Hand-over note after visiting a grower who sells garden tomatoes and runs an open teaching garden.

They can't find pickers for the evening round. They want a tomato-picking robot: a small battery-driven cart with an arm and a gripper, which works along the beds while one person supervises by radio. We expect to build about 20 a year.

**Where it works**
- Paths are firm and level. The cart may be at most 320 mm wide and 500 mm long with the arm raised, and must turn round within a 600 mm square at the end of a bed.
- Fruit hangs 350 mm to either side of the path's centre line, 250 to 600 mm above the ground.
- It stays out in rain, sun and wheel spray. Nobody will hose it down.

**What it must do**
- Pick tomatoes of 30 to 60 mm, most of them about 40. Payload is 200 g. Ripe skin splits at about 30 N.
- Drive at 0.25 m/s or more, and work for an hour on a charge.
- Never tip with the arm out to the side.
- Weigh at most 8.5 kg, since one person lifts it into a car.

**Safety and control**
- A stop button on the cart, and a stop by radio. When power goes, the loaded arm must stay where it is, yet a person must be able to push it aside by hand.
- At switch-on it must know its own pose, without a search movement among the plants.
- Their software runs on a single-board computer, 85 x 56 mm with holes on 58 x 49 mm. It needs a colour picture and a distance, both taken at the gripper.

**Money and making**
Works cost should stay under about 2,500 euro each. We are a small robot workshop: two fitters with hand tools, and no budget for steel injection moulds at this volume.

## Design

**What the bed asks of the arm**

The fruit sets the arm. I put the shoulder 238 mm above the ground and 18 mm ahead of a vertical waist axis. With the waist turned square to the path, the fruit is 350 - 18 = 332 mm out from the shoulder. At 600 mm height it is also 362 mm up, so 491 mm away. Links of 260 and 268 mm reach 528 mm. The low fruit is the other limit: at 332 mm distance the elbow must bend 102° from straight, so I allow 110° each way.

A mast with a vertical slide and a telescopic boom would also cover this. It needs at least 350 mm of vertical travel on guides that stand in soil and spray, and its mast never folds. Rotary joints seal more easily, so I take waist, shoulder and elbow. There is no wrist. The forearm therefore points about 48° down at the lowest fruit and 26° up at the highest, and the gripper has to accept that.

**Turning in 600 mm**

Steered front wheels lose at once. With a 300 mm wheelbase and 35° of lock, the rear axle's middle runs on a radius of 300 / tan 35° = 428 mm. Four fixed wheels, driven forward on one side and backward on the other, turn the cart on the spot. A body of 450 x 280 mm has a diagonal of 530 mm.

The price is scrubbing. A wheel can't push harder than it grips: with 8.5 kg spread evenly, 20.8 N x 0.9 x 0.054 m = 1.0 N m. A 37 mm gearmotor gives 0.9 N m steadily and 1.7 N m at its current limit, enough for short turns. At 55 rpm the 108 mm tyres give 0.31 m/s.

**An arm that stays up without power**

By estimate the forearm weighs 0.46 kg, with its centre 136 mm from the elbow. That makes 0.61 N m, and the fruit adds 0.53: 1.14 N m at the elbow. The whole level, loaded arm asks about 3.8 N m of the shoulder.

Worm gears would hold this, but nobody could push the arm aside. Electric brakes cost money, mass and current. I choose friction: two nylon jaws, closed by a spring on a collar of the joint's gear. The servo must then lift the load and overcome the drag, so unbalanced weight counts twice. With 3.8 N m unbalanced, the shoulder would need over 7.6 N m.

So a tension spring carries part of the weight. It has 2.5 mm wire and 22 coils, and pulls on a 13 mm crank. With the arm level it is stretched from 70.5 to 94.2 mm, pulls about 195 N and gives 2.5 N m. Over all poses I estimate that 1.8 N m remains. Each axis then stands like this:

| Axis | Needed | Steady torque | Drag |
|---|---|---|---|
| Shoulder | 1.8 + 2.5 = 4.3 N m | 6.3 N m | 2.5 N m |
| Elbow | 1.14 + 1.35 = 2.5 N m | 2.7 N m | 1.35 N m |
| Waist | 0.6 N m | 2.2 N m | none |

At the shoulder, 2.1 N m of drag would exceed the load by only 17%, which damp, wear or a slightly heavier arm can eat up. Its collar is therefore set to 2.5 N m, 39% above the load.

The waist figure is about 0.16 kg m² brought to 45°/s in 0.2 s.

The cost aim decides the drives. Ready-made joint actuators with precision reducers would take much of 2,500 euro for three axes. Standard-size bus servos with one spur stage are cheap: a plain one for the waist, two stronger brushless ones on one gear for the shoulder, and one more of these for the elbow. Two plain servos would give the shoulder 4.3 N m, just what it needs and nothing to spare. The brushless ones cost more and weigh 6 g more each. They are limited to 2.5 A and 3.9 N m, which is what a plain one reaches at stall, since the inner shoulder bearing and the converter are near their limits.

Their encoders are absolute over one turn, and this limits the ratios. The waist moves 190° between stops; 40 teeth on 22 turn its servo 345°. The shoulder with 39 teeth comes to 337°, and the elbow with 33 to 345°. All stay under 360°, so the pose is known at switch-on.

A servo's own output bearing shouldn't set a gear mesh. Each joint pinion therefore has a 10 mm journal beyond its teeth, in a plastic bush. The bush sits in a plate bored together with the joint's seat, or in a bridge located from it. The servo floats until its screws are tightened.

**Bones inside, skin outside**

A load-bearing shell would need a mould or a lot of printed nylon. I separate the two. Aluminium 6061 plates carry the load: two cheeks of 10 mm in the turret, two link plates of 2 mm held 26 mm apart in the upper arm, and a 6 mm link in the forearm. Even if the waist's full 6.7 N m bends that link where only 15 mm of height remains beside its shaft hole, the stress is 6,700 / (15 x 6² / 6) = 74 MPa. That is well below yield.

Shoulder and elbow turn on hollow 15 mm shafts, each in two sealed, flanged 6802 bearings. A servo stall together with the balance spring can put about 1.2 kN on the inner shoulder bearing. That is near the static rating of this size, so stall has to stay an exception. How far the shoulder servos' current limit can come down is to be worked out before release.

The covers of arm and turret are sintered nylon, painted white: no tools, and bosses and lips come free. The body is too large for that at this price. It is vacuum formed from 6 mm ASA into one hollow tool, which asks for 1.5° of draft and rounded edges. Below it stands a frame of sawn 20 x 20 slotted profile, which the fitters can square on a flat table. Flat parts are laser cut, and round parts are turned. Only tyres and finger pads need small rubber moulds.

**Holding a tomato**

Two curved fingers swing from meshing toothed cranks, driven by one 1 N m servo. The steady 0.5 N m splits between the cranks: 0.25 N m / 10 mm = 25 N in each link. A 17 mm lever and 64 mm from pivot to fruit leave 25 x 17 / 64 = 6.6 N on a 40 mm fruit. Stall gives 20 N, below the 30 N that splits it. Silicone pads with a V groove centre the fruit. The camera looks out above the fingers and an ultrasonic ranger below.

**Wires and water**

An outside loom would catch on plants. Servo bus, camera lead and ranger lead run up through the waist hub, the shoulder shaft and the elbow shaft, with keyed couplings under the arm cover. The loom hangs in drip loops at the arm's foot, in the turret and below the waist.

An 11.1 V, 5 Ah pack, the converters, the controller and the customer's computer sit on one tray. A nylon splash hood covers the boards and converters; the pack stands behind it in its own hard case. A relay held in through the stop button feeds wheels and servos; it also drops when the radio says stop or falls silent. The 2.4 GHz receiver is taped to the tray beside the controller, with its antenna standing above the bottom rails, which would shade it. Its output must fall silent with the radio: a receiver that repeats the last command would keep the cart going when the link breaks. Each cart comes with its own hand-held transmitter. The servos can draw 11.2 A together, and their converter gives 12 A.

**Building and opening it**

Frame, wheel units and waist come first, then the body shell. The turret is built on the hub; upper arm and gripper are made on the bench and screwed to their flanges. The spring is hooked on with the arm upright, where it pulls least. Each collar is set by its slip torque. Hood and tray go in last, from below. Four screws drop the tray with battery and boards; four more free the hood and open the way to the waist servo.

**Against the brief**

- Width and length: met, 280 of 320 and 450 of 500 mm with the arm upright. Turning square: 530 mm if it turns about its own middle; to be tested, since the arm's weight lies ahead of that, and a shift of the turning point by 40 mm would use up the room.
- Fruit positions: met in reach, 491 of 528 mm at the top and 102 of 110° at the bottom. The steep approach to low fruit is to be tested among leaves.
- Payload 200 g: to be tested. On the estimated masses about 8% of steady torque is spare at the elbow and 32% at the shoulder, and an elbow collar set 0.2 N m too tight would use up the elbow's share.
- Fruit size: the tips open to 70 mm. Holding 30 and 60 mm fruit is to be tested.
- Skin: 20 N at stall on a 40 mm fruit; other sizes are to be tested.
- Speed: met, 0.31 m/s where 0.25 is asked. One hour: to be tested; it allows 5 A on average.
- Tipping: met by estimate when standing on a level path. About the wheels' line the arm has 2.4 N m, the rest of the machine 6.3 N m. Driving with the arm out is to be tested.
- Mass: estimated at 6.7 kg. Adding up the groups gives nearly a kilogram more, still under 8.5; to be weighed.
- Stop by button: met, since it opens the circuit of the relay's coil. Stop by radio: the receiver is wired to the controller, so that the relay drops when it hears stop or nothing at all; to be tested, together with its range along the beds, most of all from behind, where the pack stands in the antenna's way. Holding without power: by estimate the drag exceeds the load by 39% at the shoulder; to be tested with the arm loaded, and the slip torque is to be checked at each service. At the elbow it is not met yet: there the drag exceeds the load by only 18%, and damp, wear or a slightly heavier arm can eat that up. The elbow's collar needs about 1.6 N m, 40% above the load. Its servo would then need 1.14 + 1.6 = 2.74 N m and should give at least 3.1 steadily, where it gives 2.7. Still to be worked out before release is whether a stronger servo of this size closes the gap, or a spring that carries part of the forearm; torque and current at stall must not rise, since the converter is near its limit. The model doesn't have this change yet. The waist and the grip have only their servos' friction. Nothing loads the waist on a level path; whether the grip keeps its fruit is to be tested. Pushing by hand is to be tested.
- Pose at switch-on: met on all three arm axes, whose servos turn 345° at most. The gripper's servo turns far less, but its listing doesn't say that its encoder is absolute; the order must ask for that.
- Computer and camera: met, with standoffs on 58 x 49 mm and a colour camera in the forearm's nose. Distance: to be tested, since the fingers reach out just above the ranger's beam and may echo.
- Rain and spray: to be tested. The ranger's transducers are of the open kind, so a sealed sensor must take its place.
- Sun: ASA and white paint suit it, but the heat under the shell has yet to be worked out for pack and computer.
- Cost: not costed; prices for 20 a year must first be added up against the 2,500 euro. Standard servos, sawn profile, laser-cut plates and a single forming tool serve it.

One more weakness is open: the tray's screw heads stand under 7 mm above the ground, so the cart belongs on smooth paths. The brief promises only firm and level ones. We must ask the grower how high stones and edges stand there; if they would touch, the frame and its tray have to sit higher, and the shell's lower edge, now only 8 mm up, has to be cut back.

design.py (build123d, millimetres) builds the pieces and their assembly, and ends with product, the parts list, where each made piece names the folder of its shop programs. Its other words: bodies: what moves as one, the first standing still; joins: how the copies of a body hold; joints: a tree, each at 0 in the pose drawn; flexible: thin and springy; loops: pins that close a linkage; couples: gears, screws, belts and cables; rolls: how it runs on the floor; springs: their two ends; cables: drawn only; order: each copy with the way it comes from, and how far; show: about six seconds of the product at work; along: threaded on before the wire is fixed; prop: only held or worked on; yearly: how many are made in a year; spec: the ratings, loads, sizes and flows of such a product; drives: what moves each axis; tools: tool points with their payload. Part 1 of 4:

FILE: design.py
"""Tomato-picking robot: a skid-steered cart that carries a three-axis arm with a two-finger gripper."""

import math
from functools import cache

from build123d import *


# ---------------------------------------------------------------- axes and pose
AXLE_X, AXLE_Z = 150, 54
WAIST_X = 72
SHOULDER_X, SHOULDER_Z = 18, 238  # ahead of the waist axis, above the ground
UPPER_ARM = 260  # shoulder to elbow
FOREARM_Y, SEAM_DROP = 86, 12  # the forearm's middle beside the waist axis; its seam below the elbow axis
LEAN, BEND = 22, 49  # upper arm behind upright; forearm forward from straight
WAIST_SWING, SHOULDER_SWING, ELBOW_SWING = 90, 90, 110  # to each side of the middle
OVERRUN = 5  # from a software limit to its stop
CRANK_RANGE = (-30, 9.5)  # fingertips 70 apart, and shut

# ---------------------------------------------------------------- screw holes
CLEAR = {2.5: 2.9, 3: 3.4, 4: 4.5, 5: 5.5}
PITCH = {2.5: 0.45, 3: 0.5, 4: 0.7, 5: 0.8}
COUNTERSINK = {3: 6.8, 4: 9}
CLINCH_HOLE = 4.2  # self-clinching nut M3, standoff M2.5 and M3
TAPPING_PILOT = {1.6: 1.2, 2.2: 1.7, 2.9: 2.3}
THIN, THICK = 2, 3  # the two sheets of the frame and the links
LEAD_IN, BEARING_GRIP, SLIP = 0.5, 0.01, 0.04  # a bearing's seat is bored so much under the outer ring; a spigot is turned so much under its bore

# ---------------------------------------------------------------- body shell
BODY_L, BODY_W, DECK_Z, SKIRT_Z = 450, 280, 148, 8
DRAFT = 1.5
SLOPE = math.tan(math.radians(DRAFT))
BODY_WALL = 2.5  # nominal: 6 mm sheet, stretched into the tool by a plug
CORE_Y, FLANK_Y, FLANK_X = 90, 124.2, 100  # half widths at the ground; half length of the flanks
ARCH_X, ARCH_Z, ARCH_BEVEL_X, ARCH_KNEE_Z = 83, 125, 185, 86
ARCH_BLEND, OPENING_W, OPENING_Z = 6, 88, 105
LIP_D, LIP_H, NECK_HOLE = 64, 3, 52  # rain lip round the waist
DECK_SCREW_X, DECK_SCREW_Y, FLANK_SCREW_X = 182, 50, -65
SHELL_HOLE = 5  # for M4: the shell grows 0.6 more than the frame in the sun
PANEL = {"stop": (-48, 120, 16.2), "switch": (-8, 118, 12.2), "charge": (30, 118, 12.2)}  # x, z and hole in the far flank

# ---------------------------------------------------------------- frame
BAR, SLOT_W, SLOT_LIP, SLOT_DEEP, BAR_CORE = 20, 6.2, 1.6, 6.1, 4.2  # profile 20 x 20, slot 6
PILLAR_L, PILLAR_AF, PILLAR_STUD, PILLAR_TIP, PILLAR_THREAD = 25, 10, 5.3, 8, 9
RAIL_Y, RAIL_Z = 86, 22.5
TOP_RAIL_Z = DECK_Z - BODY_WALL - PILLAR_L - BAR / 2
LONG_BAR, CROSS_BAR, POST = 2 * DECK_SCREW_X + BAR, 2 * RAIL_Y - BAR, TOP_RAIL_Z - RAIL_Z - BAR
BRACKET_W, BRACKET_HOLE = 18, 12.5
TRAY_L, TRAY_SCREW_X, TRAY_RISE, TRAY_PLAY, TRAY_FOOT = 300, 124, 13, 1, 20.5
TRAY_FOOT_Z = RAIL_Z - BAR / 2 - THIN  # underside of its flanges, which lie under the rails
TRAY_Z = TRAY_FOOT_Z + TRAY_RISE + THIN  # top of its floor
DECK_PLATE_X, DECK_SCREWS_X = (-58, 76), (-48, 60)  # from the waist axis
DECK_PLATE_Z, DECK_PLATE_T = TOP_RAIL_Z + BAR / 2, 4  # its underside
HOOD_X, HOOD_Y, HOOD_WALL, HOOD_GAP = (-76, 128), CROSS_BAR / 2 - 0.4, 1.2, 0.4  # the gap over the tray lets water out
HOOD_TOP, HOOD_FOOT, HOOD_SCREW_X = TOP_RAIL_Z - BAR / 2, TRAY_Z - 1, (-50, 100)  # its sides reach below the tray's floor
LEAD_Y, LEAD_Z, LEAD_SLOT = 34, 93, (21, 8)  # where the motors' leads pass its ends
GUTTER_X, GUTTER_KNEE, GUTTER_FLOOR = 39, 79.5, [(53.5, 65.3), (153, 62.3)]  # outside: its rear wall, and the floor, which falls to a spout ahead of the tray
GUTTER_HALF, GUTTER_FLARE, GUTTER_MOUTH, SPOUT_Z = (21.2, 28.2), (79.5, 86.5), 58, 72  # narrow between the front motors, wide round the servo's plate; the roof's edge
GUTTER_CLIPS, PANEL_CLIPS = [(30, 0), (30, -12)], [(-28.5, 64), (PANEL["charge"][0], 64)]  # under the roof, where leads come in

# ---------------------------------------------------------------- wheels
WHEEL_Y, WHEEL_W = 132, 26  # outer face
RIM_D, RIM_LIP, RIM_WALL, SPOKES, SPOKE_W, NAVE_D = 100, 103, 3, 5, 13, 24
SPOKE_TURN = {-1: 0, 1: 47}
TYRE_D, TYRE_W, TREADS = 2 * AXLE_Z, 23.5, 36
HUB_D, HUB_L, HUB_FLANGE_T, HUB_BORE_L, HUB_SCREW = 16, 17, 2.5, 15, 8  # its flange is as wide as the nave
DOG_W, DOG_H, DOG_ROOT, DOG_PLAY = 5, 3, 3.5, 0.1  # four dogs drive the wheel, so low that it leaves them inside its arch
WHEEL_SLEEVE = (4.3, 7)  # bore and outside
MOTOR_D, MOTOR_OFF, MOTOR_RING, MOTOR_BOSS, MOTOR_SHAFT, MOTOR_FLAT = 37, 7, 31, 12, 6, 5.5  # 37 mm gearmotor
MOTOR_Y = RAIL_Y + BAR / 2
HUB_Y = MOTOR_Y + 6.5
MOTOR_PLATE_W, MOTOR_FOOT_X = 50, 15

# ---------------------------------------------------------------- electrics on the tray
BATTERY_X, BATTERY = -104, (47, 138, 38)
PACK_PLUGS = {"Pack plug": (-57, (8, 15.5), 7.2), "Charge plug": (-42, (5.2, 10.2), 5)}  # XT60 and XT30 in the pack's front: y, section and pitch
PACK_PLUG_Z, PACK_PLUG_OUT = 15.5, 12  # above its underside; they stand out into the hood
FUSES, FUSE_HOLE = {"Fuse holder": (-44, -28), "Charge fuse holder": (-52, -10)}, 12.2  # caps under the tray, tabs in the hood
PAD_T, PAD_SQUEEZE = 6, 2
PACK_Z = TRAY_Z + PAD_T - PAD_SQUEEZE
STRAP_T, STRAP_W, STRAP_GAP, STRAP_FOOT, TONGUE_W, TONGUE_DROP = 1.5, 70, 0.5, 16, 24, 12
STRAP_HOLE_X = BATTERY[0] / 2 + 11
BOARD_AT, BOARD, BOARD_HOLES, BOARD_HOLE, BOARD_T = (7, -4), (80, 120), (70, 110), 3.2, 1.6
STANDOFF, COMPUTER_STANDOFF = 8, 16  # the computer's USB plug passes over the servo converter
BOARD_Z, COMPUTER_Z = TRAY_Z - THIN + STANDOFF, TRAY_Z - THIN + COMPUTER_STANDOFF
SOCKETS = {  # on the controller: x, y and turn
    "battery": (-17, 52, 180), "stop": (3, 53, 0), "logic feed": (-33, 41, 90), "servo feed": (20, 52, 0), "servo rail": (32, 38, 90),
    "arm bus": (32, 21, 90), "shoulder bus": (32, 6, 90), "waist bus": (32, -9, 90), "ranger": (33, -26, 90), "computer": (33, -41, 90),
    "rear left": (-34, -8, 90), "rear right": (-34, -32, 90), "radio": (-34, -46, 90), "front left": (-22, -54, 180), "front right": (-3.5, -54, 180),
}
COMPUTER_AT, COMPUTER_HOLES = (85, -36), (49, 58)  # middle of the holes of an 85 x 56 single-board computer
SERVO_SUPPLY_AT, SERVO_SUPPLY = Pos(86, 48), (58, 44, 20)
LOGIC_SUPPLY_AT, LOGIC_SUPPLY = Pos(-47.5, 34) * Rot(0, 0, -90), (46, 27, 14)
SUPPLY_EAR, SUPPLY_EAR_T = 5, 2  # from a converter's case to its screw; its ear's thickness
RADIO_AT, RADIO, ANTENNA = (-49, -56), (20, 24, 8), 31  # the antenna is a quarter of a wave long and stands above the bottom rails

# ---------------------------------------------------------------- servo drives
SERVO_L, SERVO_W, SERVO_AXIS, SERVO_UP, SERVO_DOWN = 40.4, 20, 10.1, 10, 26.7  # standard servo; heights from the ears' underside
SERVO_EARS, SERVO_EAR_T, SERVO_HOLES = 54.5, 2.5, (49.5, 10)
SERVO_MID, SERVO_SOCKET = SERVO_AXIS - SERVO_L / 2, 4 - SERVO_DOWN
SPLINE_D, SPLINE_ROOT, SPLINE_TEETH, SPLINE_Z = 5.9, 5.3, 25, (12, 15.4)  # 25-tooth servo spline
MODULE, BACKLASH = 1, 0.06
PINION_TEETH, PINION_W = 22, 8
WAIST_TEETH, SHOULDER_TEETH, ELBOW_TEETH, GEAR_W = 40, 39, 33, 7  # from stop to stop a servo turns 345, 337 and 345 degrees: its encoder always knows the joint's angle
GEAR_RISE = SPLINE_Z[0] + (PINION_W - GEAR_W) / 2  # a gear's near face above the servo's ears
SPACER_D, SPACER_L, ELBOW_SPACER_L, SPACER_THREAD = 7, 26, 32, 8.5  # the elbow's servo stands further off, behind its drag collar
SERVO_POSTS, FLOAT_HOLE = [(x, y) for x in (-3, -34) for y in (-20, 20)], 4  # spacers round a servo, from its axis; its plate settles where the pinion's journal puts it
JOURNAL_D, JOURNAL_BUSH, JOURNAL_FLANGE = 10, (12, 3), (18, 1)  # the pinion's outer bearing: diameter and length of the bush and of its flange
PINION_COLLAR, PINION_WELL, PINION_WEB = 13, 7.2, 4.5  # the screw lies in a well, on a web
STOP_D, STOP_L, STOP_BODY, STOP_NOTCH, STOP_PLAY = 7, 12, 9, 1, 0.1
CLIP_H, CLIP_W, CLIP_WALL, CLIP_MOUTH, LOOM_D = 12, 8, 1.6, 2.6, 6.5  # the loom runs this high above a plate
SHAFT_D, SHAFT_BORE, SHAFT_FLAT, SHAFT_FLANGE = 15, 11, 14.2, 5  # the loom's plugs pass the bore
BEARING, BEARING_FLANGE, BEARING_RING = (SHAFT_D, 24, 5), (26, 1.1), 17.9  # F6802; the outside of its inner ring
COLLAR_D, GEAR_PLAY, SLIT = 17.5, 0.01, 0.8  # what bears on an inner ring; play a side in a gear's D bore, which its screw closes
SHOULDER_CLAMP, ELBOW_CLAMP = (36, SPACER_L + THICK - GEAR_RISE - GEAR_W, 4, 11.5, 5.5), (27, 7, 3, 10.3, 4.5)  # hub's diameter and length; its screw, how far from the axis, and its seat from the slit
SPOOL_D, SPOOL_WAIST, SPOOL_FLANGE, SPOOL_SPIGOT, SPOOL_PCD = 40, 28, 4, 27, 33.5
SPOOL_BORE = BEARING[1] - BEARING_GRIP

# ---------------------------------------------------------------- drag collars, which hold shoulder and elbow without power
DRAG_HALF, DRAG_W, DRAG_PLAY, DRAG_RIM = 18, 11.5, 0.2, (26, 0.6)  # the rim keeps it off the teeth
DRAG_SLIT, DRAG_HINGE, DRAG_NOTCH = 4, 3, 4  # the slit stays open when the bore is large or worn and the nylon has crept
DRAG_SCREW, DRAG_EAR, DRAG_SPIGOT, DRAG_NUT = 21, 7.5, (6.2, 8), (5.7, 2.4)  # the screw from the axis; the ears' faces from the slit; the spring's guide; the nut's pocket
DRAG_POCKET, DRAG_RECESS, DRAG_RELIEF = (5.8, 3.2), (29, 1.2), 8.5  # diameter and depth: over a cap screw's head, and over the bearing's flange; from the axes, where two heads stand free
DRAG_SPRING_D, DRAG_SPRING_COILS, DRAG_SPRING_L = 9.5, 4, 12
SHOULDER_DRAG, ELBOW_DRAG = (1.5, 17.1), (1.25, 18.3)  # wire and free length: 128 N hold 2.5 N m, 70 N hold 1.35 N m

# ---------------------------------------------------------------- waist
RING_D, RING_SPLIT, RING_BORE, RING_H, RING_STEP = 100, 80, 60, 8, 1
RING_OUTER_PCD, RING_INNER_PCD = 90, 70
RING_RECESS = 1  # centres the ring in the deck plate
RING_Z = DECK_PLATE_Z + DECK_PLATE_T - RING_RECESS
HUB_Z = RING_Z + RING_STEP + RING_H  # underside of the waist hub's flange
WAIST_FLANGE_D, WAIST_FLANGE_T, WAIST_PILOT = 78, 4, 2
NECK_D, NECK_SPIGOT, NECK_BORE, NECK_PCD = 48, 30, 20, 40
STANDPIPE_D, STANDPIPE_H = 24, 5  # above the turret's floor, so that no water runs from there into the bore
STUB_D, STUB_SPIGOT, STUB_BORE, STUB_PCD = 34, 20, 16, 27
WAIST_STOP_R, DOWEL = 26, (4, 10)
WAIST_SERVO_Z = DECK_PLATE_Z - SPACER_L
STUB_Z = WAIST_SERVO_Z + GEAR_RISE + GEAR_W

# ---------------------------------------------------------------- turret
TURRET_L, TURRET_Y, TURRET_Z, TURRET_R, TURRET_WALL = 124, (-54, 34), (151, 284), 12, 2
TURRET_SCREW_Z = (170, 258)
FLOOR_Z, FLOOR_T, CHEEK_T = 155, 4, 10
CHEEK_Z = FLOOR_Z + FLOOR_T
CHEEK_HALF = TURRET_L / 2 - TURRET_WALL - 0.05
CHEEK_POCKETS = [(0, 189, 96, 30), (-32, 241, 30, 62)]  # x, z, length and height
POCKET_DEEP, POCKET_R = 7.5, 7
INNER_CHEEK_Y = -6  # its face toward the gears
HOUSING_L = TURRET_Y[1] - INNER_CHEEK_Y - 2 * CHEEK_T  # between the cheeks
OUTER_FEET_X, INNER_FEET_X, FOOT_THREAD = (-42, 42), (-30, 22, 50), 9
SHOULDER_STOP_R, GROOVE_W, GROOVE_DEEP = 26, 8, 7
TURRET_CLIP, TURRET_DRAIN, DRAIN_D = (14, -25), (40, -25), 5  # the drain lies under the loom's drip loop, outside the shell's lip
SEAL_W, SEAL_T, SEAL_GAP, SEAL_Z = 9, 3, 2, 266  # foam between the cover and the outer cheek, from this height up
SHOULDER_SERVOS = (180, 270)  # directions from the shoulder axis
BRIDGE_POSTS, BRIDGE_W = [(-33, SHOULDER_Z), (28, 188), (-48, 172)], 14  # the last one anchors the spring
POST_D, POST_SPIGOT, POST_THREAD = 10, 7, 10
SPRING_Y, SPRING_CRANK, SPRING_WAY = -43.5, 13, 225  # the crank points to the anchor when the arm stands upright
SPRING_D, SPRING_WIRE, SPRING_COILS, SPRING_FREE = 15.5, 2.5, 22, 70.5  # free, from pin to pin; it carries 2.5 N m of the level arm
HOOK_D, HOOK_GROOVE = 8.5, 2.6  # inside of the hooks, which are wound smaller than the coils
PIN_BORE, ROLLER_BORE, ROLLER_D, ROLLER_W, ROLLER_PLAY = 4.3, 6.5, 11.5, 6, 0.3

# ---------------------------------------------------------------- upper arm
ARM_FOOT, ARM_TOP = -20, UPPER_ARM + 31  # along the arm, from the shoulder
ARM_HALF = (35, 32)  # half width at the foot and at the top
ARM_INNER_Y, ARM_OUTER_Y, ARM_SEAM_Y = 37, (110, 103), 91
BULGE_Y, BULGE_L = -28, 108
ARM_EDGE_R, HEAD_R = 9, 22
SHELL_WALL = 1.6
HEAD_SLOT_Y, HEAD_SLOT_FRONT, HEAD_SLOT_REAR = 76.5, 52, 44  # the slot runs from there to the seam, and so far below the elbow
ARM_SCREWS = [(x, z) for z in (65, 160) for x in (-22, 22)]
ARM_CLEAT_Z, ARM_CLEAT_Y = 12, (85, 97)
INNER_PLATE_Y, PLATE_HALF = 40, 26.5
OUTER_PLATE_Y = INNER_PLATE_Y + THIN + SPACER_L
PLATE_WINDOW = (102, 34, 56)  # z, width and length
GROMMET_Z, GROMMET_HOLE, ARM_CLIP = 188.5, 16, (0, 48)
ELBOW_FLANGE_D, ELBOW_PCD, ELBOW_STOP_R = 27, 21, 25
COUPLING_CLIPS = [(x, 140) for x in (0, 11, -11)]  # they hold the sockets of servo bus, camera and ranger
ELBOW_SERVO_Y = INNER_PLATE_Y - ELBOW_SPACER_L
CLEAT_W, CLEAT_POST, CLEAT_FOOT, CLEAT_SCREW = 10, 9, (17, 9), 13

# ---------------------------------------------------------------- forearm: x from the elbow, z from the seam
FOREARM_TOP, NOSE_X = 48, 240
FOREARM_ROWS = [  # x, half width, the roof's half width and eaves, the keel's half width, bilge and depth
    (30, 25, 23, 28, 22, -15, -27),
    (108, 25, 23, 28, 22, -15, -27),
    (138, 49, 23, 20, 26, -14, -28),
    (194, 49, 23, 20, 26, -14, -29),
    (NOSE_X + 6, 29, 23, 25, 28, -16, -32),
]
FOREARM_HEEL = [(57, 50), (38.5, 16, 8), (80, -34)]  # the rear end, seen from the side
NOSE_R = 6
FINGER_SLOT_X, FINGER_SLOT_Z = 196, (-7, 11)
FOREARM_SCREW_X, FOREARM_SCREW_Z = (90, 180), (7, -8)
SENSOR_X, SENSOR_BOSS = 226, 2.5  # the sensors' boards in the two windows, and the bosses under them
CAMERA_Z, CAMERA, CAMERA_HOLES, CAMERA_PLUG = 22, (28, 18), [(-11, 0), (11, 0)], (0, 8, 4.5)  # plug: above the middle, width and height
RANGER_Z, RANGER, RANGER_HOLES, RANGER_PLUG = -18.5, (45, 20), [(-20.5, -8.25), (20.5, 8.25)], (7.5, 10, 2.5)  # HC-SR04 with a straight header
RANGER_EYES, RANGER_EYE = 26, (16, 12)
PANE, PANE_PLAY, MASK_X, MASK_T, MASK_SQUEEZE = (30.2, 20.2, 2), 0.1, 229.5, 4, 0.3
LINK_Y, LINK_T, LINK_HEAD = 77.5, 6, 15  # the link's face toward the elbow shaft
LINK_FOOT_X, LINK_TOP, LINK_SCREW_X, LINK_THREAD = (48, 86), 25, (58, 70, 82), 7
GRIPPER_PLATE_Z = 10  # its underside
FOREARM_CLIP = (68, 4)

# ---------------------------------------------------------------- gripper
PIVOT_X, PIVOT_Y = 204, 34
FINGER_Z, FINGER_GAP = -4, 6
FINGER_TIP = (88, -23)  # from the pivot
FRUIT_X, FRUIT_D, FRUIT_SQUEEZE = 268, 40, 0.2
PAD_VEE = 15  # slope of the pad's two lips
LEVER, CRANK_X, CRANK_R, CRANK_W, CRANK_PIN = 17, 162, 10, 5, 3.1
CRANK_TEETH, GRIPPER_TEETH, GRIPPER_PINION_W = 32, 20, 6
GRIP_STOP = (218.3, 21.5)  # the left finger's lever meets it at the overrun
CRANK_Y = CRANK_TEETH * MODULE / 2
CRANK_Z = FINGER_Z + THICK - CRANK_W
CRANK_PHASE = 90 / CRANK_TEETH  # the pin stands a quarter pitch off a tooth, so that two like cranks mesh
GRIPPER_SERVO_WAY = 200  # direction of the pinion from the left crank
COUPLER_T, COUPLER_W = 5, 9
COUPLER_L = math.hypot(PIVOT_X - CRANK_X, PIVOT_Y - LEVER - CRANK_Y - CRANK_R)
PIVOT_D, PIVOT_PLAY, BUSH_COLLAR, BUSH_BORE, END_PLAY, FINGER_PLAY = 5, 0.05, 7, 3.2, 0.2, 0.5

LOW, HIGH = (Align.CENTER, Align.CENTER, Align.MIN), (Align.CENTER, Align.CENTER, Align.MAX)
FLIP = Rot(180, 0, 0)


# ================================================================ shapes that pieces share
def polar(radius, degrees):
    return radius * math.cos(math.radians(degrees)), radius * math.sin(math.radians(degrees))


def bolt_circle(d, count=4, start=45):
    return [polar(d / 2, start + 360 * k / count) for k in range(count)]


def grid(length, width, at=(0, 0)):
    return [(at[0] + x * length / 2, at[1] + y * width / 2) for x in (-1, 1) for y in (-1, 1)]


def moved(points, place):
    return [tuple((place * Pos(*p)).position)[:2] for p in points]


def centres(teeth, pinion=PINION_TEETH):
    """From a pinion's axis to its gear's."""
    return (teeth + pinion) * MODULE / 2


def outline(*corners):
    """A face with the corners (x, y), or (x, y, radius) where they are round."""
    face = Face(Wire.make_polygon([c[:2] for c in corners]))
    for x, y, *radius in corners:
        if radius:
            face = face.fillet_2d(radius[0], [face.vertices().sort_by_distance((x, y, 0))[0]])
    return face if face.normal_at().Z > 0 else -face


def inset(face, wall):
    return Face(face.outer_wire().offset_2d(-wall)) if wall else face


def circles(points, d):
    """Holes in the sketch at hand."""
    with Locations(*points):
        Circle(d / 2, mode=Mode.SUBTRACT)


def holes(plane, points, d, depth=500):
    """Holes in the part at hand, sunk from the plane."""
    with Locations(plane), Locations(*points):
        Cylinder(d / 2, depth, align=HIGH, mode=Mode.SUBTRACT)


def drilled(plane, points, d, depth):
    """Blind holes that end in the drill's point."""
    holes(plane, points, d, depth)
    with Locations(plane.offset(-depth)), Locations(*points):
        Cone(0, d / 2, 0.3 * d, align=HIGH, mode=Mode.SUBTRACT)


def tapped(plane, points, d, depth):
    """Blind threads, with the tap drill's hole running on below them."""
    holes(plane, points, d, depth)
    drilled(plane, points, d - PITCH[d], depth + 4 * PITCH[d])


def lead_in(plane, d, size=LEAD_IN):
    """Chamfers the mouth of the hole at the plane's origin."""
    with Locations(plane):
        Cone(d / 2, d / 2 + size, size, align=HIGH, mode=Mode.SUBTRACT)


def turned(profile):
    """Revolves the half section (radius, z) about z in the part at hand."""
    with BuildSketch(Plane.XZ) as section:
        add(outline(*profile))
    revolve(section.sketch, Axis.Z)


def gear_face(teeth):
    """Involute teeth of 20 degrees, one of them on +x."""
    pitch = teeth * MODULE / 2
    base, tip, root = pitch * math.cos(math.radians(20)), pitch + MODULE, pitch - 1.25 * MODULE
    involute = lambda r: math.tan(a := math.acos(min(1, base / r))) - a
    half = lambda r: math.degrees((math.pi * MODULE / 2 - BACKLASH) / (2 * pitch) + involute(pitch) - involute(r))
    start = max(base, root)
    radii = [start + (tip - start) * (k / 4) ** 1.5 for k in range(5)]
    edges = []
    for middle in (360 * k / teeth for k in range(teeth)):
        rising, falling = ([Vector(*polar(r, middle + side * half(r))) for r in radii] for side in (-1, 1))
        edges += [Edge.make_spline(rising), Edge.make_three_point_arc(rising[-1], polar(tip, middle), falling[-1]), Edge.make_spline(falling[::-1])]
        gap = [middle + half(start), middle + 180 / teeth, middle + 360 / teeth - half(start)]
        edges.append(Edge.make_three_point_arc(*(polar(root, a) for a in gap)))
        if root < start:
            edges += [Edge.make_line(polar(start, a), polar(root, a)) for a in gap[::2]]
    return Face(Wire(edges))


def spline_corners(play=0):
    return [polar((SPLINE_D, SPLINE_ROOT)[k % 2] / 2 + play, 180 * k / SPLINE_TEETH) for k in range(2 * SPLINE_TEETH)]


def servo_holes(place=Pos()):
    return moved(grid(*SERVO_HOLES, (SERVO_MID, 0)), place)


def servo_window(place=Pos()):
    with Locations(place * Pos(SERVO_MID, 0)):
        RectangleRounded(SERVO_L + 0.5, SERVO_W + 0.5, 0.5, mode=Mode.SUBTRACT)


def stop_sweep(swing, radius, slot):
    """Half the angle of a slot's middle line, so that the stop meets its ends at the overrun."""
    return swing + OVERRUN - math.degrees((slot - STOP_D) / 2 / radius)


# ================================================================ body shell
def flank(side, x, z):
    """The outer face of a flank at that place."""
    return Plane((x, side * (FLANK_Y - z * SLOPE), z), x_dir=(1, 0, 0), z_dir=(0, side, SLOPE))


@cache
def body_form(wall=0):
    """The body as a solid; with a wall, the room inside it."""
    far = BODY_L / 2 + 10
    side = [(-far, -CORE_Y), (-FLANK_X - 14, -CORE_Y, 14), (8 - FLANK_X, -FLANK_Y, 26), (FLANK_X - 8, -FLANK_Y, 26), (FLANK_X + 14, -CORE_Y, 14), (far, -CORE_Y)]
    with BuildPart() as arches:
        for y, rise in ((CORE_Y - 10, 11), (BODY_W / 2 + 4, -1)):
            with BuildSketch(Plane.XZ.offset(y)):
                add(inset(outline((ARCH_X - 3 - rise, -20), (far + 10, -20), (far + 10, ARCH_KNEE_Z - 20 + rise), (ARCH_BEVEL_X, ARCH_Z + rise, 30 + rise), (ARCH_X + 2 - rise, ARCH_Z + rise, 32 + rise)), wall))
        loft(ruled=True)
        split(bisect_by=Plane((0, wall - BODY_W / 2, SKIRT_Z), z_dir=(0, 1, -SLOPE)))
        fillet([e for e in arches.faces().sort_by(Axis.Y)[0].edges() if e.center().Z > 0 and e.center().X < far], 6 - wall)
        mirror(about=Plane.XZ)
        mirror(about=Plane.YZ)
    with BuildPart() as form:
        extrude(inset(outline(*side, *[(-x, -y, *r) for x, y, *r in side]), wall), DECK_Z - wall, taper=DRAFT)
        fillet([e for e in form.edges().group_by(Axis.Z)[-1] if abs(e.center().X) < BODY_L / 2 - 10], 7 - wall)
        add(arches.part)
        seams = form.edges(Select.NEW)
        for end in (-1, 1):
            split(bisect_by=Plane((end * (BODY_L / 2 - wall), 0, SKIRT_Z), z_dir=(-end, 0, -SLOPE)))
        split(bisect_by=Plane.XY.offset(2))
        fillet([e for e in form.edges() if e.center().Z > 3 and any(s.distance_to(e @ 0.5) < 1e-3 for s in seams)], ARCH_BLEND + wall)
        fillet([e for k in (0, -1) for e in form.faces().sort_by(Axis.X)[k].edges() if e.center().Z > 3], 5 - wall)
        with Locations((WAIST_X, 0, DECK_Z - wall)):
            Cone(LIP_D / 2 - 0.4 * wall, LIP_D / 2 - LIP_H - 0.4 * wall, LIP_H, align=LOW)
    return form.part


def make_body_shell():
    with BuildPart() as shell:
        add(body_form())
        add(body_form(BODY_WALL), mode=Mode.SUBTRACT)
        split(bisect_by=Plane.XY.offset(SKIRT_Z))
        with BuildSketch(Plane.XZ):
            with Locations((-AXLE_X, 0), (AXLE_X, 0)):
                SlotOverall(2 * OPENING_Z, OPENING_W, rotation=90)
        extrude(amount=BODY_W, both=True, mode=Mode.SUBTRACT)
        top = Plane.XY.offset(DECK_Z + LIP_H)
        holes(top, [(WAIST_X, 0)], NECK_HOLE, 10)
        holes(top, grid(2 * DECK_SCREW_X, 2 * DECK_SCREW_Y), SHELL_HOLE, 10)
        holes(Plane.XZ.offset(BODY_W), [(FLANK_SCREW_X, RAIL_Z)], SHELL_HOLE, 2 * BODY_W)
        for x, z, d in PANEL.values():
            holes(flank(1, x, z).offset(1), [(0, 0)], d, 6)
    return shell.part


PILLAR_PROFILE = [(0, -PILLAR_STUD), (2, -PILLAR_STUD), (2.5, LEAD_IN - PILLAR_STUD), (2.5, -1.4), (1.9, -1.4), (1.9, 0), (PILLAR_AF, 0),
                  (PILLAR_AF, PILLAR_L - 3), (PILLAR_TIP / 2, PILLAR_L - 3), (PILLAR_TIP / 2, PILLAR_L - LEAD_IN), (PILLAR_TIP / 2 - LEAD_IN, PILLAR_L), (0, PILLAR_L)]


def make_shell_pillar():
    """Its M5 stud goes into a slot nut."""
    with BuildPart() as pillar:
        turned(PILLAR_PROFILE)
        with BuildSketch():
            RegularPolygon(PILLAR_AF / 2, 6, major_radius=False)
        extrude(amount=PILLAR_L, both=True, mode=Mode.INTERSECT)
        tapped(Plane.XY.offset(PILLAR_L), [(0, 0)], 4, PILLAR_THREAD)
    return pillar.part


# ================================================================ frame
def bar_corners():
    """Profile 20 x 20 with a slot 6 in each face."""
    h = BAR / 2
    half = [(h, h - 1), (h, SLOT_W / 2), (h - SLOT_LIP, SLOT_W / 2), (h - SLOT_LIP, 5.5), (h - 3.4, 5.5), (h - SLOT_DEEP, 2.8)]
    face = [(x, -y) for x, y in half] + half[::-1]
    return [p for turn in range(0, 360, 90) for p in moved(face, Rot(0, 0, turn))]


def make_bar(length):
    with BuildPart() as bar:
        with BuildSketch():
            add(outline(*bar_corners()))
            circles([(0, 0)], BAR_CORE)
        extrude(amount=length / 2, both=True)
    return bar.part


def make_long_bar():
    return make_bar(LONG_BAR)


def make_cross_bar():
    return make_bar(CROSS_BAR)


def make_post():
    return make_bar(POST)


BRACKET_SEATS = [Plane((BRACKET_HOLE, THICK, 0), x_dir=(1, 0, 0), z_dir=(0, 1, 0)), Plane((THICK, BRACKET_HOLE, 0), x_dir=(0, 1, 0), z_dir=(1, 0, 0))]


def make_corner_bracket():
    with BuildPart() as bracket:
        with BuildSketch():
            add(outline((0, 0), (BAR, 0), (BAR, THICK), (THICK, THICK), (THICK, BAR), (0, BAR)))
        extrude(amount=BRACKET_W / 2, both=True)
        for seat in BRACKET_SEATS:
            holes(seat, [(0, 0)], CLEAR[5])
    return bracket.part


MOTOR_SCREWS = [(x, y + MOTOR_OFF) for x, y in bolt_circle(MOTOR_RING, 3, 90)]
MOTOR_FEET = [(side * MOTOR_FOOT_X, RAIL_Z - AXLE_Z) for side in (-1, 1)]


def make_motor_plate():
    """The axle is its origin."""
    half, foot, top = MOTOR_PLATE_W / 2, RAIL_Z - BAR / 2 - AXLE_Z, MOTOR_OFF + MOTOR_D / 2 + 3
    with BuildPart() as plate:
        with BuildSketch():
            add(outline((-half, foot, 3), (half, foot, 3), (half - 4, top, 16), (4 - half, top, 16)))
            circles([(0, 0)], MOTOR_BOSS + 0.3)
            circles(MOTOR_SCREWS, CLEAR[3])
            circles(MOTOR_FEET, CLEAR[5])
        extrude(amount=THICK)
    return plate.part


def supply_screws(place, size):
    return moved([(side * (size[0] / 2 + SUPPLY_EAR), 0) for side in (-1, 1)], place)


STRAP_SCREWS = [(BATTERY_X + side * STRAP_HOLE_X, 0) for side in (-1, 1)]
TRAY_NUTS = STRAP_SCREWS + supply_screws(SERVO_SUPPLY_AT, SERVO_SUPPLY) + supply_screws(LOGIC_SUPPLY_AT, LOGIC_SUPPLY)
BOARD_POSTS, COMPUTER_POSTS = grid(*BOARD_HOLES, BOARD_AT), grid(*COMPUTER_HOLES, COMPUTER_AT)
TRAY_SCREWS = grid(2 * TRAY_SCREW_X, 2 * RAIL_Y)
TRAY_HAT = (CROSS_BAR / 2 - TRAY_PLAY - THIN, TRAY_RISE, THIN, TRAY_FOOT)
STRAP_H, TONGUE_Y = BATTERY[2] + PAD_T - PAD_SQUEEZE, BATTERY[1] / 2 + STRAP_GAP  # inside
STRAP_HAT = (BATTERY[0] / 2 + STRAP_GAP, STRAP_H, STRAP_T, STRAP_FOOT)


def hat_section(half, high, thick, foot):
    """Sheet bent to a hat, at a radius of its thickness; half and high are inside sizes."""
    outer, toe = half + thick, half + thick + foot
    right = [(half, high, thick), (half, 0, 2 * thick), (toe, 0), (toe, thick), (outer, thick, thick), (outer, high + thick, 2 * thick)]
    return outline(*right, *[(-x, y, *r) for x, y, *r in right[::-1]])


def make_floor_tray():
    """Carries battery, boards and converters, gives off their heat, and drops out between the rails with them."""
    top = Plane.XY.offset(TRAY_RISE + THIN)
    with BuildPart() as tray:
        extrude(Plane.YZ * hat_section(*TRAY_HAT), TRAY_L / 2, both=True)
        holes(top, TRAY_SCREWS, CLEAR[5])
        holes(top, TRAY_NUTS + BOARD_POSTS + COMPUTER_POSTS, CLINCH_HOLE)
        holes(top, FUSES.values(), FUSE_HOLE)
    return tray.part


HOOD_SCREWS = [(x, side * DECK_SCREW_Y) for x in HOOD_SCREW_X for side in (-1, 1)]
HOOD_LOOM_Z = HOOD_TOP - THIN - CLIP_H


def gutter_form(wall=0):
    """The gutter as a solid; with a wall, the room inside it, which is open at the spout and ahead of the roof's edge."""
    (knee, spout), (narrow, wide), (low, high), top = GUTTER_FLOOR, GUTTER_HALF, GUTTER_FLARE, HOOD_TOP + 5
    right = [(narrow, TRAY_Z), (narrow, low), (wide, high), (wide, top)]
    with BuildPart() as form:
        with BuildSketch(Plane.XZ):
            add(inset(outline((GUTTER_X, top), (GUTTER_X, GUTTER_KNEE), knee, (spout[0] + 2 * wall, spout[1]), (spout[0] + 2 * wall, top)), wall))
        extrude(amount=wide, both=True)
        with BuildSketch(Plane.YZ):
            add(inset(outline(*right, *[(-y, z) for y, z in right[::-1]]), wall))
        extrude(amount=TRAY_L, mode=Mode.INTERSECT)
        with BuildSketch(Plane.XZ):
            if wall:  # the roof, with a drip rib under its edge
                add(outline((0, HOOD_TOP - wall), (GUTTER_MOUTH - wall, HOOD_TOP - wall), (GUTTER_MOUTH - wall, HOOD_TOP - 3 * wall), (GUTTER_MOUTH, HOOD_TOP - 3 * wall), (GUTTER_MOUTH, top), (0, top)))
            else:
                add(outline((0, HOOD_TOP), (HOOD_X[1], HOOD_TOP), (HOOD_X[1], SPOUT_Z), (spout[0], SPOUT_Z), (spout[0], top), (0, top)))
        extrude(amount=wide, both=True, mode=Mode.SUBTRACT)
    return form.part


def make_splash_hood():
    """Hangs under the top rails and keeps the wheels' spray off the boards."""
    (rear, front), roof = HOOD_X, Plane.XY.offset(HOOD_TOP)
    plugs = [y + side * (size[0] / 2 + 2) for y, size, _ in PACK_PLUGS.values() for side in (-1, 1)]
    with BuildPart() as hood:
        with Locations(((rear + front) / 2, 0, HOOD_FOOT)):
            Box(front - rear, 2 * HOOD_Y, HOOD_TOP - HOOD_FOOT, align=LOW)
        fillet(hood.edges().filter_by(Axis.Z), 3)
        offset(amount=-HOOD_WALL, openings=hood.faces().sort_by(Axis.Z)[0])
        add(gutter_form())
        add(gutter_form(HOOD_WALL), mode=Mode.SUBTRACT)
        with Locations(roof), Locations(*HOOD_SCREWS, *GUTTER_CLIPS, *PANEL_CLIPS):
            Cylinder(7, THIN, align=HIGH)
        holes(roof, HOOD_SCREWS, CLEAR[5], THIN)
        holes(roof, GUTTER_CLIPS + PANEL_CLIPS, CLEAR[3], THIN)
        with BuildSketch(Plane.YZ.offset(GUTTER_X)):  # the arm's leads leave the gutter under the roof, uphill of their drip loop
            with Locations((sum(y for _, y in GUTTER_CLIPS) / 2, HOOD_LOOM_Z)):
                RectangleRounded(24, 11, 3)
        extrude(amount=HOOD_WALL, mode=Mode.SUBTRACT)
        with BuildSketch(Plane.YZ.offset(front)):  # for the front motors' plugs
            with Locations((-LEAD_Y, LEAD_Z - 6), (LEAD_Y, LEAD_Z - 6)):
                SlotOverall(*LEAD_SLOT, rotation=90)
        extrude(amount=-HOOD_WALL, mode=Mode.SUBTRACT)
        with BuildSketch(Plane.YZ.offset(rear)):  # for the rear motors' plugs, over the strap's foot, and over the pack's plugs, where the pack shields the notch
            with Locations((-LEAD_Y, LEAD_Z), (LEAD_Y, LEAD_Z)):
                SlotOverall(*LEAD_SLOT)
            with Locations((0, TRAY_Z)):
                Rectangle(STRAP_W + 2, 2 * (STRAP_T + HOOD_GAP))
            with Locations(((min(plugs) + max(plugs)) / 2, TRAY_Z)):
                RectangleRounded(max(plugs) - min(plugs), 2 * (PACK_Z + PACK_PLUG_Z + 10 - TRAY_Z), 2)
        extrude(amount=HOOD_WALL, mode=Mode.SUBTRACT)
        with BuildSketch(Plane.XZ.offset(-HOOD_Y)):  # for the panel's leads, between the wheels
            with Locations(*[(x, HOOD_LOOM_Z - 3) for x, _ in PANEL_CLIPS]):
                RectangleRounded(12, 20, 3)
        extrude(amount=HOOD_WALL, mode=Mode.SUBTRACT)
        with Locations((0, 0, TRAY_Z + HOOD_GAP)):
            Box(TRAY_L, 2 * (HOOD_Y - HOOD_WALL), 5, align=HIGH, mode=Mode.SUBTRACT)
    return hood.part


def make_battery_strap():
    """Presses the pack onto its pad; a tongue hooks over each end."""
    top, end, tip = STRAP_H + STRAP_T, TONGUE_Y + STRAP_T, STRAP_H - TONGUE_DROP
    with BuildPart() as strap:
        extrude(Plane.XZ * hat_section(*STRAP_HAT), STRAP_W / 2, both=True)
        with BuildSketch(Plane.YZ):
            add(outline((0, STRAP_H), (TONGUE_Y, STRAP_H, STRAP_T), (TONGUE_Y, tip), (end, tip), (end, top, 2 * STRAP_T), (0, top)))
            mirror(about=Plane.YZ)
        extrude(amount=TONGUE_W / 2, both=True)
        holes(Plane.XY.offset(STRAP_T), [(-STRAP_HOLE_X, 0), (STRAP_HOLE_X, 0)], CLEAR[3])
    return strap.part


def make_battery_pad():
    with BuildPart() as pad:
        with BuildSketch():
            RectangleRounded(BATTERY[0] - 4, BATTERY[1] - 10, 4)
        extrude(amount=PAD_T)
    return pad.part


def make_controller_board():
    with BuildPart() as board:
        with BuildSketch():
            Rectangle(*BOARD)
            circles(grid(*BOARD_HOLES), BOARD_HOLE)
        extrude(amount=BOARD_T)
    return board.part


# ================================================================ wheels
NAVE_L = WHEEL_Y - HUB_Y - HUB_L  # from the wheel's outer face to the hub's flange
WHEEL_SEAT = 3  # the screw's washer lies this far below the outer face
WHEEL_SLEEVE_L = NAVE_L - DOG_H - WHEEL_SEAT


def dog_face(play=0):
    """The cross of the four dogs, with its ends beyond the flange."""
    half, end = DOG_W / 2 + play, NAVE_D / 2 + 0.5
    arm = [(end, -half), (end, half), (half, half, DOG_ROOT - play)]
    return outline(*[(*moved([(x, y)], Rot(0, 0, turn))[0], *r) for turn in range(0, 360, 90) for x, y, *r in arm])


def make_wheel():
    """The outer face lies on z = 0, the barrel behind it."""
    rim, bore, hole, back = RIM_D / 2, RIM_D / 2 - RIM_WALL, WHEEL_SLEEVE[1] / 2 + 0.1, Pos(0, 0, -NAVE_L)
    with BuildPart() as spoke:
        with BuildSketch(Plane.YZ):
            add(outline((-SPOKE_W / 2, -9), (SPOKE_W / 2, -9), (SPOKE_W / 2 - 0.5, -1.5, 1.8), (1.8, -1.5, 1), (0, -3.5, 1), (-1.8, -1.5, 1), (0.5 - SPOKE_W / 2, -1.5, 1.8)))
        extrude(amount=bore + 1)
    with BuildPart() as wheel:
        with PolarLocations(0, SPOKES):
            add(spoke.part)
        Cylinder(NAVE_D / 2 - 1, 20, mode=Mode.SUBTRACT)
        turned([(bore + 0.5, -WHEEL_W), (rim - 0.8, -WHEEL_W), (rim, 1.5 - WHEEL_W), (rim, TYRE_W - WHEEL_W), (RIM_LIP / 2, TYRE_W - WHEEL_W), (RIM_LIP / 2, 0, 1), (bore, 0, 1.5)])
        turned([(hole, -NAVE_L), (NAVE_D / 2, -NAVE_L), (NAVE_D / 2, 0.5, 1.5), (8, 0.5, 0.8), (7, -WHEEL_SEAT), (hole, -WHEEL_SEAT)])
        extrude(back * dog_face(DOG_PLAY), DOG_H + 2 * DOG_PLAY, mode=Mode.SUBTRACT)
        extrude(back * dog_face(DOG_PLAY + LEAD_IN), LEAD_IN, taper=45, mode=Mode.SUBTRACT)
    return wheel.part


def make_tyre():
    with BuildPart() as tyre:
        turned([(RIM_D / 2 + 0.05, 0), (TYRE_D / 2, 0, 1.5), (TYRE_D / 2, TYRE_W, 1.5), (RIM_D / 2 + 0.05, TYRE_W)])
        with PolarLocations(TYRE_D / 2 + 0.6, TREADS, 5):  # tread
            Cylinder(1.6, TYRE_W, align=LOW, mode=Mode.SUBTRACT)
    return tyre.part


def make_wheel_sleeve():
    """Bonded into the nave, it takes the screw's force, so that the screw stays tight though the nylon creeps.."""
    return make_ring(*WHEEL_SLEEVE, WHEEL_SLEEVE_L)


HUB_TOP = HUB_L + DOG_H
HUB_PROFILE = [(0, 0), (HUB_D / 2 - LEAD_IN, 0), (HUB_D / 2, LEAD_IN), (HUB_D / 2, HUB_L - HUB_FLANGE_T), (NAVE_D / 2, HUB_L - HUB_FLANGE_T), (NAVE_D / 2, HUB_TOP - 0.3), (NAVE_D / 2 - 0.3, HUB_TOP), (0, HUB_TOP)]
HUB_SCREW_SEAT = Plane((0, HUB_D / 2, HUB_SCREW), z_dir=(0, 1, 0))


def make_wheel_hub():
    """The nave lies on its flange, which takes the skid's tilting moment; the dogs centre and drive it."""
    with BuildPart() as hub:
        turned(HUB_PROFILE)
        with BuildSketch(Plane.XY.offset(HUB_L)):
            Circle(HUB_D)
            add(dog_face(), mode=Mode.SUBTRACT)
        extrude(amount=DOG_H, mode=Mode.SUBTRACT)
        holes(Plane.XY.offset(HUB_TOP), [(0, 0)], 4)
        Cylinder(MOTOR_SHAFT / 2 + 0.01, HUB_BORE_L, align=LOW, mode=Mode.SUBTRACT)
        holes(HUB_SCREW_SEAT, [(0, 0)], 4, HUB_D / 2)
    return hub.part


# ================================================================ servo drives
def journal_profile(gap):
    """A pinion above its teeth, for a plate so far from the servo's ears. The collar's end keeps the bush in its seat."""
    r, plate = (JOURNAL_D - SLIP) / 2, gap - SPLINE_Z[0] - END_PLAY
    neck, end = plate - JOURNAL_FLANGE[1], plate + JOURNAL_BUSH[1]
    return [(r - 0.3, end), (r, end - 0.3), (r, neck), (PINION_COLLAR / 2, neck), (PINION_COLLAR / 2, PINION_W)]


def splined_gear(teeth, width):
    """Teeth round the servo's spline, in the part at hand."""
    with BuildSketch() as section:
        add(gear_face(teeth))
        add(outline(*spline_corners(0.01)), mode=Mode.SUBTRACT)
    extrude(section.sketch, width)
    lead_in(Plane.YX, SPLINE_ROOT)


def make_pinion(gap=SPACER_L):
    """Borne on both sides of its teeth: by the servo's spline, and by a journal whose bush sets the centre distance."""
    profile = journal_profile(gap)
    length = profile[0][1]
    with BuildPart() as pinion:
        splined_gear(PINION_TEETH, PINION_W)
        turned([(0, length), *profile, (0, PINION_W)])
        holes(Plane.XY.offset(length), [(0, 0)], PINION_WELL, length - PINION_WEB)
    return pinion.part


def make_elbow_pinion():
    return make_pinion(ELBOW_SPACER_L)


def make_gripper_pinion():
    """The crank meshes right over its spline."""
    with BuildPart() as pinion:
        splined_gear(GRIPPER_TEETH, GRIPPER_PINION_W)
    return pinion.part


def make_servo_plate():
    """The servo's axis is its origin."""
    with BuildPart() as plate:
        with BuildSketch():
            add(outline((-39, -25, 4), (4, -25, 4), (19, -11, 4), (19, 11, 4), (4, 25, 4), (-39, 25, 4)))
            servo_window()
            circles(servo_holes(), 3)
            circles(SERVO_POSTS, FLOAT_HOLE)
        extrude(amount=THICK)
    return plate.part


def spacer_profile(length):
    return [(0, 0), (SPACER_D / 2 - 0.3, 0), (SPACER_D / 2, 0.3), (SPACER_D / 2, length - 0.3), (SPACER_D / 2 - 0.3, length), (0, length)]


def make_link_spacer(length=SPACER_L):
    with BuildPart() as spacer:
        turned(spacer_profile(length))
        for end in (Plane.XY.offset(length), Plane.YX):
            tapped(end, [(0, 0)], 3, SPACER_THREAD)
    return spacer.part


def make_elbow_spacer():
    return make_link_spacer(ELBOW_SPACER_L)


STOP_SLEEVE = [(1.6, 0), (STOP_D / 2 - 0.2, 0), (STOP_D / 2, 0.2), (STOP_D / 2, STOP_L), (1.6, STOP_L)]
PIN_BODY = SPACER_L - STOP_PLAY
STOP_PIN = [(0, -THIN - STOP_L), (STOP_D / 2 - LEAD_IN, -THIN - STOP_L), (STOP_D / 2, LEAD_IN - THIN - STOP_L), (STOP_D / 2, 0), (STOP_BODY / 2, 0),
            (STOP_BODY / 2, PIN_BODY), (STOP_D / 2, PIN_BODY), (STOP_D / 2, PIN_BODY + THIN - 0.3), (STOP_D / 2 - 0.3, PIN_BODY + THIN), (0, PIN_BODY + THIN)]


def make_stop_sleeve():
    """The end stop of waist, elbow and gripper, clamped by a screw through it."""
    return make_round(STOP_SLEEVE)


def make_stop_pin():
    """The shoulder's end stop: shut in between the link plates, it bears in both."""
    return make_round(STOP_PIN)


def make_loom_clip():
    """Grips a bundle of cables, which are pressed in one by one, or the boot of a socket."""
    with BuildPart() as clip:
        with BuildSketch(Plane.XZ):
            Rectangle(CLIP_W, CLIP_H, align=(Align.CENTER, Align.MIN))
            with Locations((0, CLIP_H)):
                Circle(LOOM_D / 2 + CLIP_WALL)
                Circle(LOOM_D / 2, mode=Mode.SUBTRACT)
                Rectangle(CLIP_MOUTH, LOOM_D, align=(Align.CENTER, Align.MIN), mode=Mode.SUBTRACT)
        extrude(amount=CLIP_W / 2, both=True)
        holes(Plane.YX, [(0, 0)], TAPPING_PILOT[2.9], CLIP_H)
    return clip.part


def shaft_profile(pilot, flange, collar, journal):
    """From the flange's outer face at z = 0: a pilot above it, a collar (its length) and the journal below."""
    bore, r, neck = SHAFT_BORE / 2, SHAFT_D / 2, -SHAFT_FLANGE - collar
    end = neck - journal
    return [(bore, THICK - LEAD_IN), (bore + LEAD_IN, THICK), (pilot / 2 - LEAD_IN, THICK), (pilot / 2, THICK - LEAD_IN), (pilot / 2, 0), (flange / 2 - LEAD_IN, 0), (flange / 2, -LEAD_IN),
            (flange / 2, LEAD_IN - SHAFT_FLANGE), (flange / 2 - LEAD_IN, -SHAFT_FLANGE), (COLLAR_D / 2, -SHAFT_FLANGE), (COLLAR_D / 2, neck), (r, neck),
            (r, end + LEAD_IN), (r - LEAD_IN, end), (bore + LEAD_IN, end), (bore, end + LEAD_IN)]

def make_shaft(profile, threads, flat):
    """A hollow flanged shaft, with a flat of this length on +x for its gear."""
    with BuildPart() as shaft:
        turned(profile)
        holes(Plane.XY, threads, 3, SHAFT_FLANGE)
        with Locations((SHAFT_FLAT - SHAFT_D / 2, 0, profile[-2][1])):
            Box(SHAFT_D, SHAFT_D, flat, align=(Align.MIN, Align.CENTER, Align.MIN), mode=Mode.SUBTRACT)
    return shaft.part


def clamp_seat(clamp):
    """Under the head of a gear's clamping screw."""
    _, length, _, off, seat = clamp
    return Plane((-off, seat, GEAR_W + length / 2), x_dir=(0, 0, 1), z_dir=(0, 1, 0))


def joint_gear(teeth, clamp, collar):
    """In the part at hand: a gear with a hub over it, and a collar under it that bears on an inner ring and runs in the drag collar. It is slit between two teeth that never mesh;
    it is pushed home, and its screw then draws the D bore tight on the shaft's flat."""
    hub, length, screw, _, seat = clamp
    low, high = -collar, GEAR_W + length
    extrude(gear_face(teeth), GEAR_W)
    for d, z0, z1 in ((hub, GEAR_W, GEAR_W + length), (COLLAR_D, low, high)):
        with Locations((0, 0, z0)):
            Cylinder(d / 2, z1 - z0, align=LOW)
    with BuildSketch(Plane.XY.offset(low)) as bore:
        Circle(SHAFT_D / 2 + GEAR_PLAY)
        split(bisect_by=Plane.ZX.offset(SHAFT_FLAT - SHAFT_D / 2 + GEAR_PLAY), keep=Keep.BOTTOM)
        Rectangle(teeth * MODULE, SLIT, align=(Align.MAX, Align.CENTER))
    extrude(bore.sketch, high - low, mode=Mode.SUBTRACT)
    lead_in(Plane.YX.offset(collar), SHAFT_D - 2, 1.3)
    with BuildSketch(clamp_seat(clamp)) as notch:
        SlotCenterPoint((length / 2, 0), (0, 0), 2 * screw)
    extrude(notch.sketch, hub, mode=Mode.SUBTRACT)
    holes(clamp_seat(clamp), [(0, 0)], screw, hub)
    holes(clamp_seat(clamp), [(0, 0)], CLEAR[screw], seat)


DRAG_SPRING_SEAT = Plane((DRAG_SCREW, DRAG_EAR, DRAG_W / 2), x_dir=(1, 0, 0), z_dir=(0, 1, 0))
DRAG_NUT_SEAT = Plane((DRAG_SCREW, DRAG_NUT[1] - DRAG_EAR, DRAG_W / 2), x_dir=(1, 0, 0), z_dir=(0, -1, 0))


def make_drag_collar():
    """Two jaws on a hinge, which a screw and a spring close on a gear's collar."""
    ear, end, (pocket, deep) = DRAG_SCREW - DRAG_SPRING_D / 2 - 0.5, DRAG_SCREW + DRAG_SPRING_D / 2 + 0.5, DRAG_POCKET
    jaw, top = [(end, DRAG_EAR, 1), (ear, DRAG_EAR, 0.4), (ear, DRAG_HALF, 2), (-DRAG_HALF, DRAG_HALF, 6)], Plane.XY.offset(DRAG_W + DRAG_RIM[1])
    with BuildPart() as collar:
        extrude(outline(*jaw, *[(x, -y, r) for x, y, r in jaw[::-1]]), DRAG_W)
        Cylinder(DRAG_RIM[0] / 2, DRAG_W + DRAG_RIM[1], align=LOW)
        with Locations(DRAG_SPRING_SEAT):
            Cylinder(DRAG_SPIGOT[0] / 2, DRAG_SPIGOT[1], align=LOW)
        with BuildSketch() as through:
            Circle(COLLAR_D / 2)
            Rectangle(end, DRAG_SLIT, align=(Align.MIN, Align.CENTER))
            SlotCenterPoint((-DRAG_HALF, 0), (-COLLAR_D / 2 - DRAG_HINGE - DRAG_NOTCH / 2, 0), DRAG_NOTCH)
        extrude(through.sketch, DRAG_W + DRAG_RIM[1], mode=Mode.SUBTRACT)
        lead_in(top, COLLAR_D)
        Cylinder(DRAG_RECESS[0] / 2, DRAG_RECESS[1], align=LOW, mode=Mode.SUBTRACT)
        with BuildSketch():
            with PolarLocations(SPOOL_PCD / 2, 2, 135, 180):
                SlotOverall(pocket + 0.8, pocket)
            with GridLocations(0, 2 * DRAG_HALF, 1, 2), Locations((ear, 0)):
                RectangleRounded(2 * (ear - DRAG_RELIEF), 2 * (DRAG_HALF - DRAG_RELIEF), 1)
        extrude(amount=deep, mode=Mode.SUBTRACT)
        with BuildSketch(DRAG_NUT_SEAT):
            RegularPolygon(DRAG_NUT[0] / 2, 6, major_radius=False)
        extrude(amount=DRAG_NUT[1], mode=Mode.SUBTRACT)
        holes(DRAG_SPRING_SEAT.offset(DRAG_SPIGOT[1]), [(0, 0)], CLEAR[3])
    return collar.part


def make_drag_spring(wire):
    return make_ring(DRAG_SPRING_D - 2 * wire, DRAG_SPRING_D, DRAG_SPRING_L)


def make_shoulder_drag_spring():
    return make_drag_spring(SHOULDER_DRAG[0])


def make_elbow_drag_spring():
    return make_drag_spring(ELBOW_DRAG[0])


def spool_profile(length, spigot_l):
    """Two rims so far apart, with a spigot at each end."""
    bore, spigot, rim, waist = SPOOL_BORE / 2, (SPOOL_SPIGOT - SLIP) / 2, SPOOL_D / 2, SPOOL_WAIST / 2
    end = [(bore, 0.3 - spigot_l), (bore + 0.3, -spigot_l), (spigot - 0.3, -spigot_l), (spigot, 0.3 - spigot_l), (spigot, 0), (rim, 0), (rim, SPOOL_FLANGE), (waist, SPOOL_FLANGE)]
    return end + [(r, length - z) for r, z in end[::-1]]


def make_spool(length, spigot_l):
    with BuildPart() as spool:
        turned(spool_profile(length, spigot_l))
        holes(Plane.XY.offset(length), bolt_circle(SPOOL_PCD), CLEAR[3])
    return spool.part


# ================================================================ waist
WAIST_SERVO = Pos(centres(WAIST_TEETH), 0) * Rot(0, 0, 180)
DECK_SCREWS = [(x, side * DECK_SCREW_Y) for x in DECK_SCREWS_X for side in (-1, 1)]
DECK_POSTS = [(x, y, DECK_PLATE_T - RING_RECESS * (math.hypot(x, y) < RING_D / 2)) for x, y in moved(SERVO_POSTS, WAIST_SERVO)]  # heads of the spacers' screws


def make_deck_plate():
    """The waist axis is its origin."""
    rear, front = DECK_PLATE_X
    sweep = stop_sweep(WAIST_SWING, WAIST_STOP_R, GROOVE_W)
    with BuildPart() as plate:
        with BuildSketch():
            with Locations(((rear + front) / 2, 0)):
                RectangleRounded(front - rear, 2 * DECK_SCREW_Y + BAR, 6)
            circles([(0, 0)], STUB_D + 2)
            SlotArc(Edge.make_three_point_arc(*(polar(WAIST_STOP_R, 180 + a) for a in (-sweep, 0, sweep))), GROOVE_W, mode=Mode.SUBTRACT)
            circles(bolt_circle(RING_OUTER_PCD), CLEAR[4])
            circles(DECK_SCREWS, CLEAR[5])
            circles([(centres(WAIST_TEETH), 0)], JOURNAL_BUSH[0])
        extrude(amount=DECK_PLATE_T)
        holes(Plane.XY.offset(DECK_PLATE_T), [(0, 0)], RING_D + SLIP, RING_RECESS)
        with Locations(*DECK_POSTS):
            CounterSinkHole(CLEAR[3] / 2, COUNTERSINK[3] / 2, counter_sink_angle=90)
    return plate.part


NECK_TOP, STANDPIPE_TOP, STUB_END = FLOOR_Z - HUB_Z, CHEEK_Z + STANDPIPE_H - HUB_Z, STUB_Z - HUB_Z
WAIST_HUB_PROFILE = [
    (STUB_BORE / 2, STUB_END - 3 + LEAD_IN), (STUB_BORE / 2 + LEAD_IN, STUB_END - 3), (STUB_SPIGOT / 2 - LEAD_IN, STUB_END - 3), (STUB_SPIGOT / 2 - 0.015, STUB_END - 3 + LEAD_IN), (STUB_SPIGOT / 2 - 0.015, STUB_END),
    (STUB_D / 2, STUB_END), (STUB_D / 2, -WAIST_PILOT), (RING_BORE / 2 - LEAD_IN, -WAIST_PILOT), (RING_BORE / 2 - 0.025, LEAD_IN - WAIST_PILOT), (RING_BORE / 2 - 0.025, 0),
    (WAIST_FLANGE_D / 2, 0), (WAIST_FLANGE_D / 2, WAIST_FLANGE_T - LEAD_IN), (WAIST_FLANGE_D / 2 - LEAD_IN, WAIST_FLANGE_T), (NECK_D / 2, WAIST_FLANGE_T),
    (NECK_D / 2, NECK_TOP - LEAD_IN), (NECK_D / 2 - LEAD_IN, NECK_TOP), (NECK_SPIGOT / 2 - 0.1, NECK_TOP), (NECK_SPIGOT / 2 - 0.1, NECK_TOP + 3 - LEAD_IN), (NECK_SPIGOT / 2 - 0.1 - LEAD_IN, NECK_TOP + 3),
    (STANDPIPE_D / 2, NECK_TOP + 3), (STANDPIPE_D / 2, STANDPIPE_TOP - LEAD_IN), (STANDPIPE_D / 2 - LEAD_IN, STANDPIPE_TOP),
    (NECK_BORE / 2 + LEAD_IN, STANDPIPE_TOP), (NECK_BORE / 2, STANDPIPE_TOP - LEAD_IN), (NECK_BORE / 2, WAIST_FLANGE_T + 2), (STUB_BORE / 2, WAIST_FLANGE_T),
]
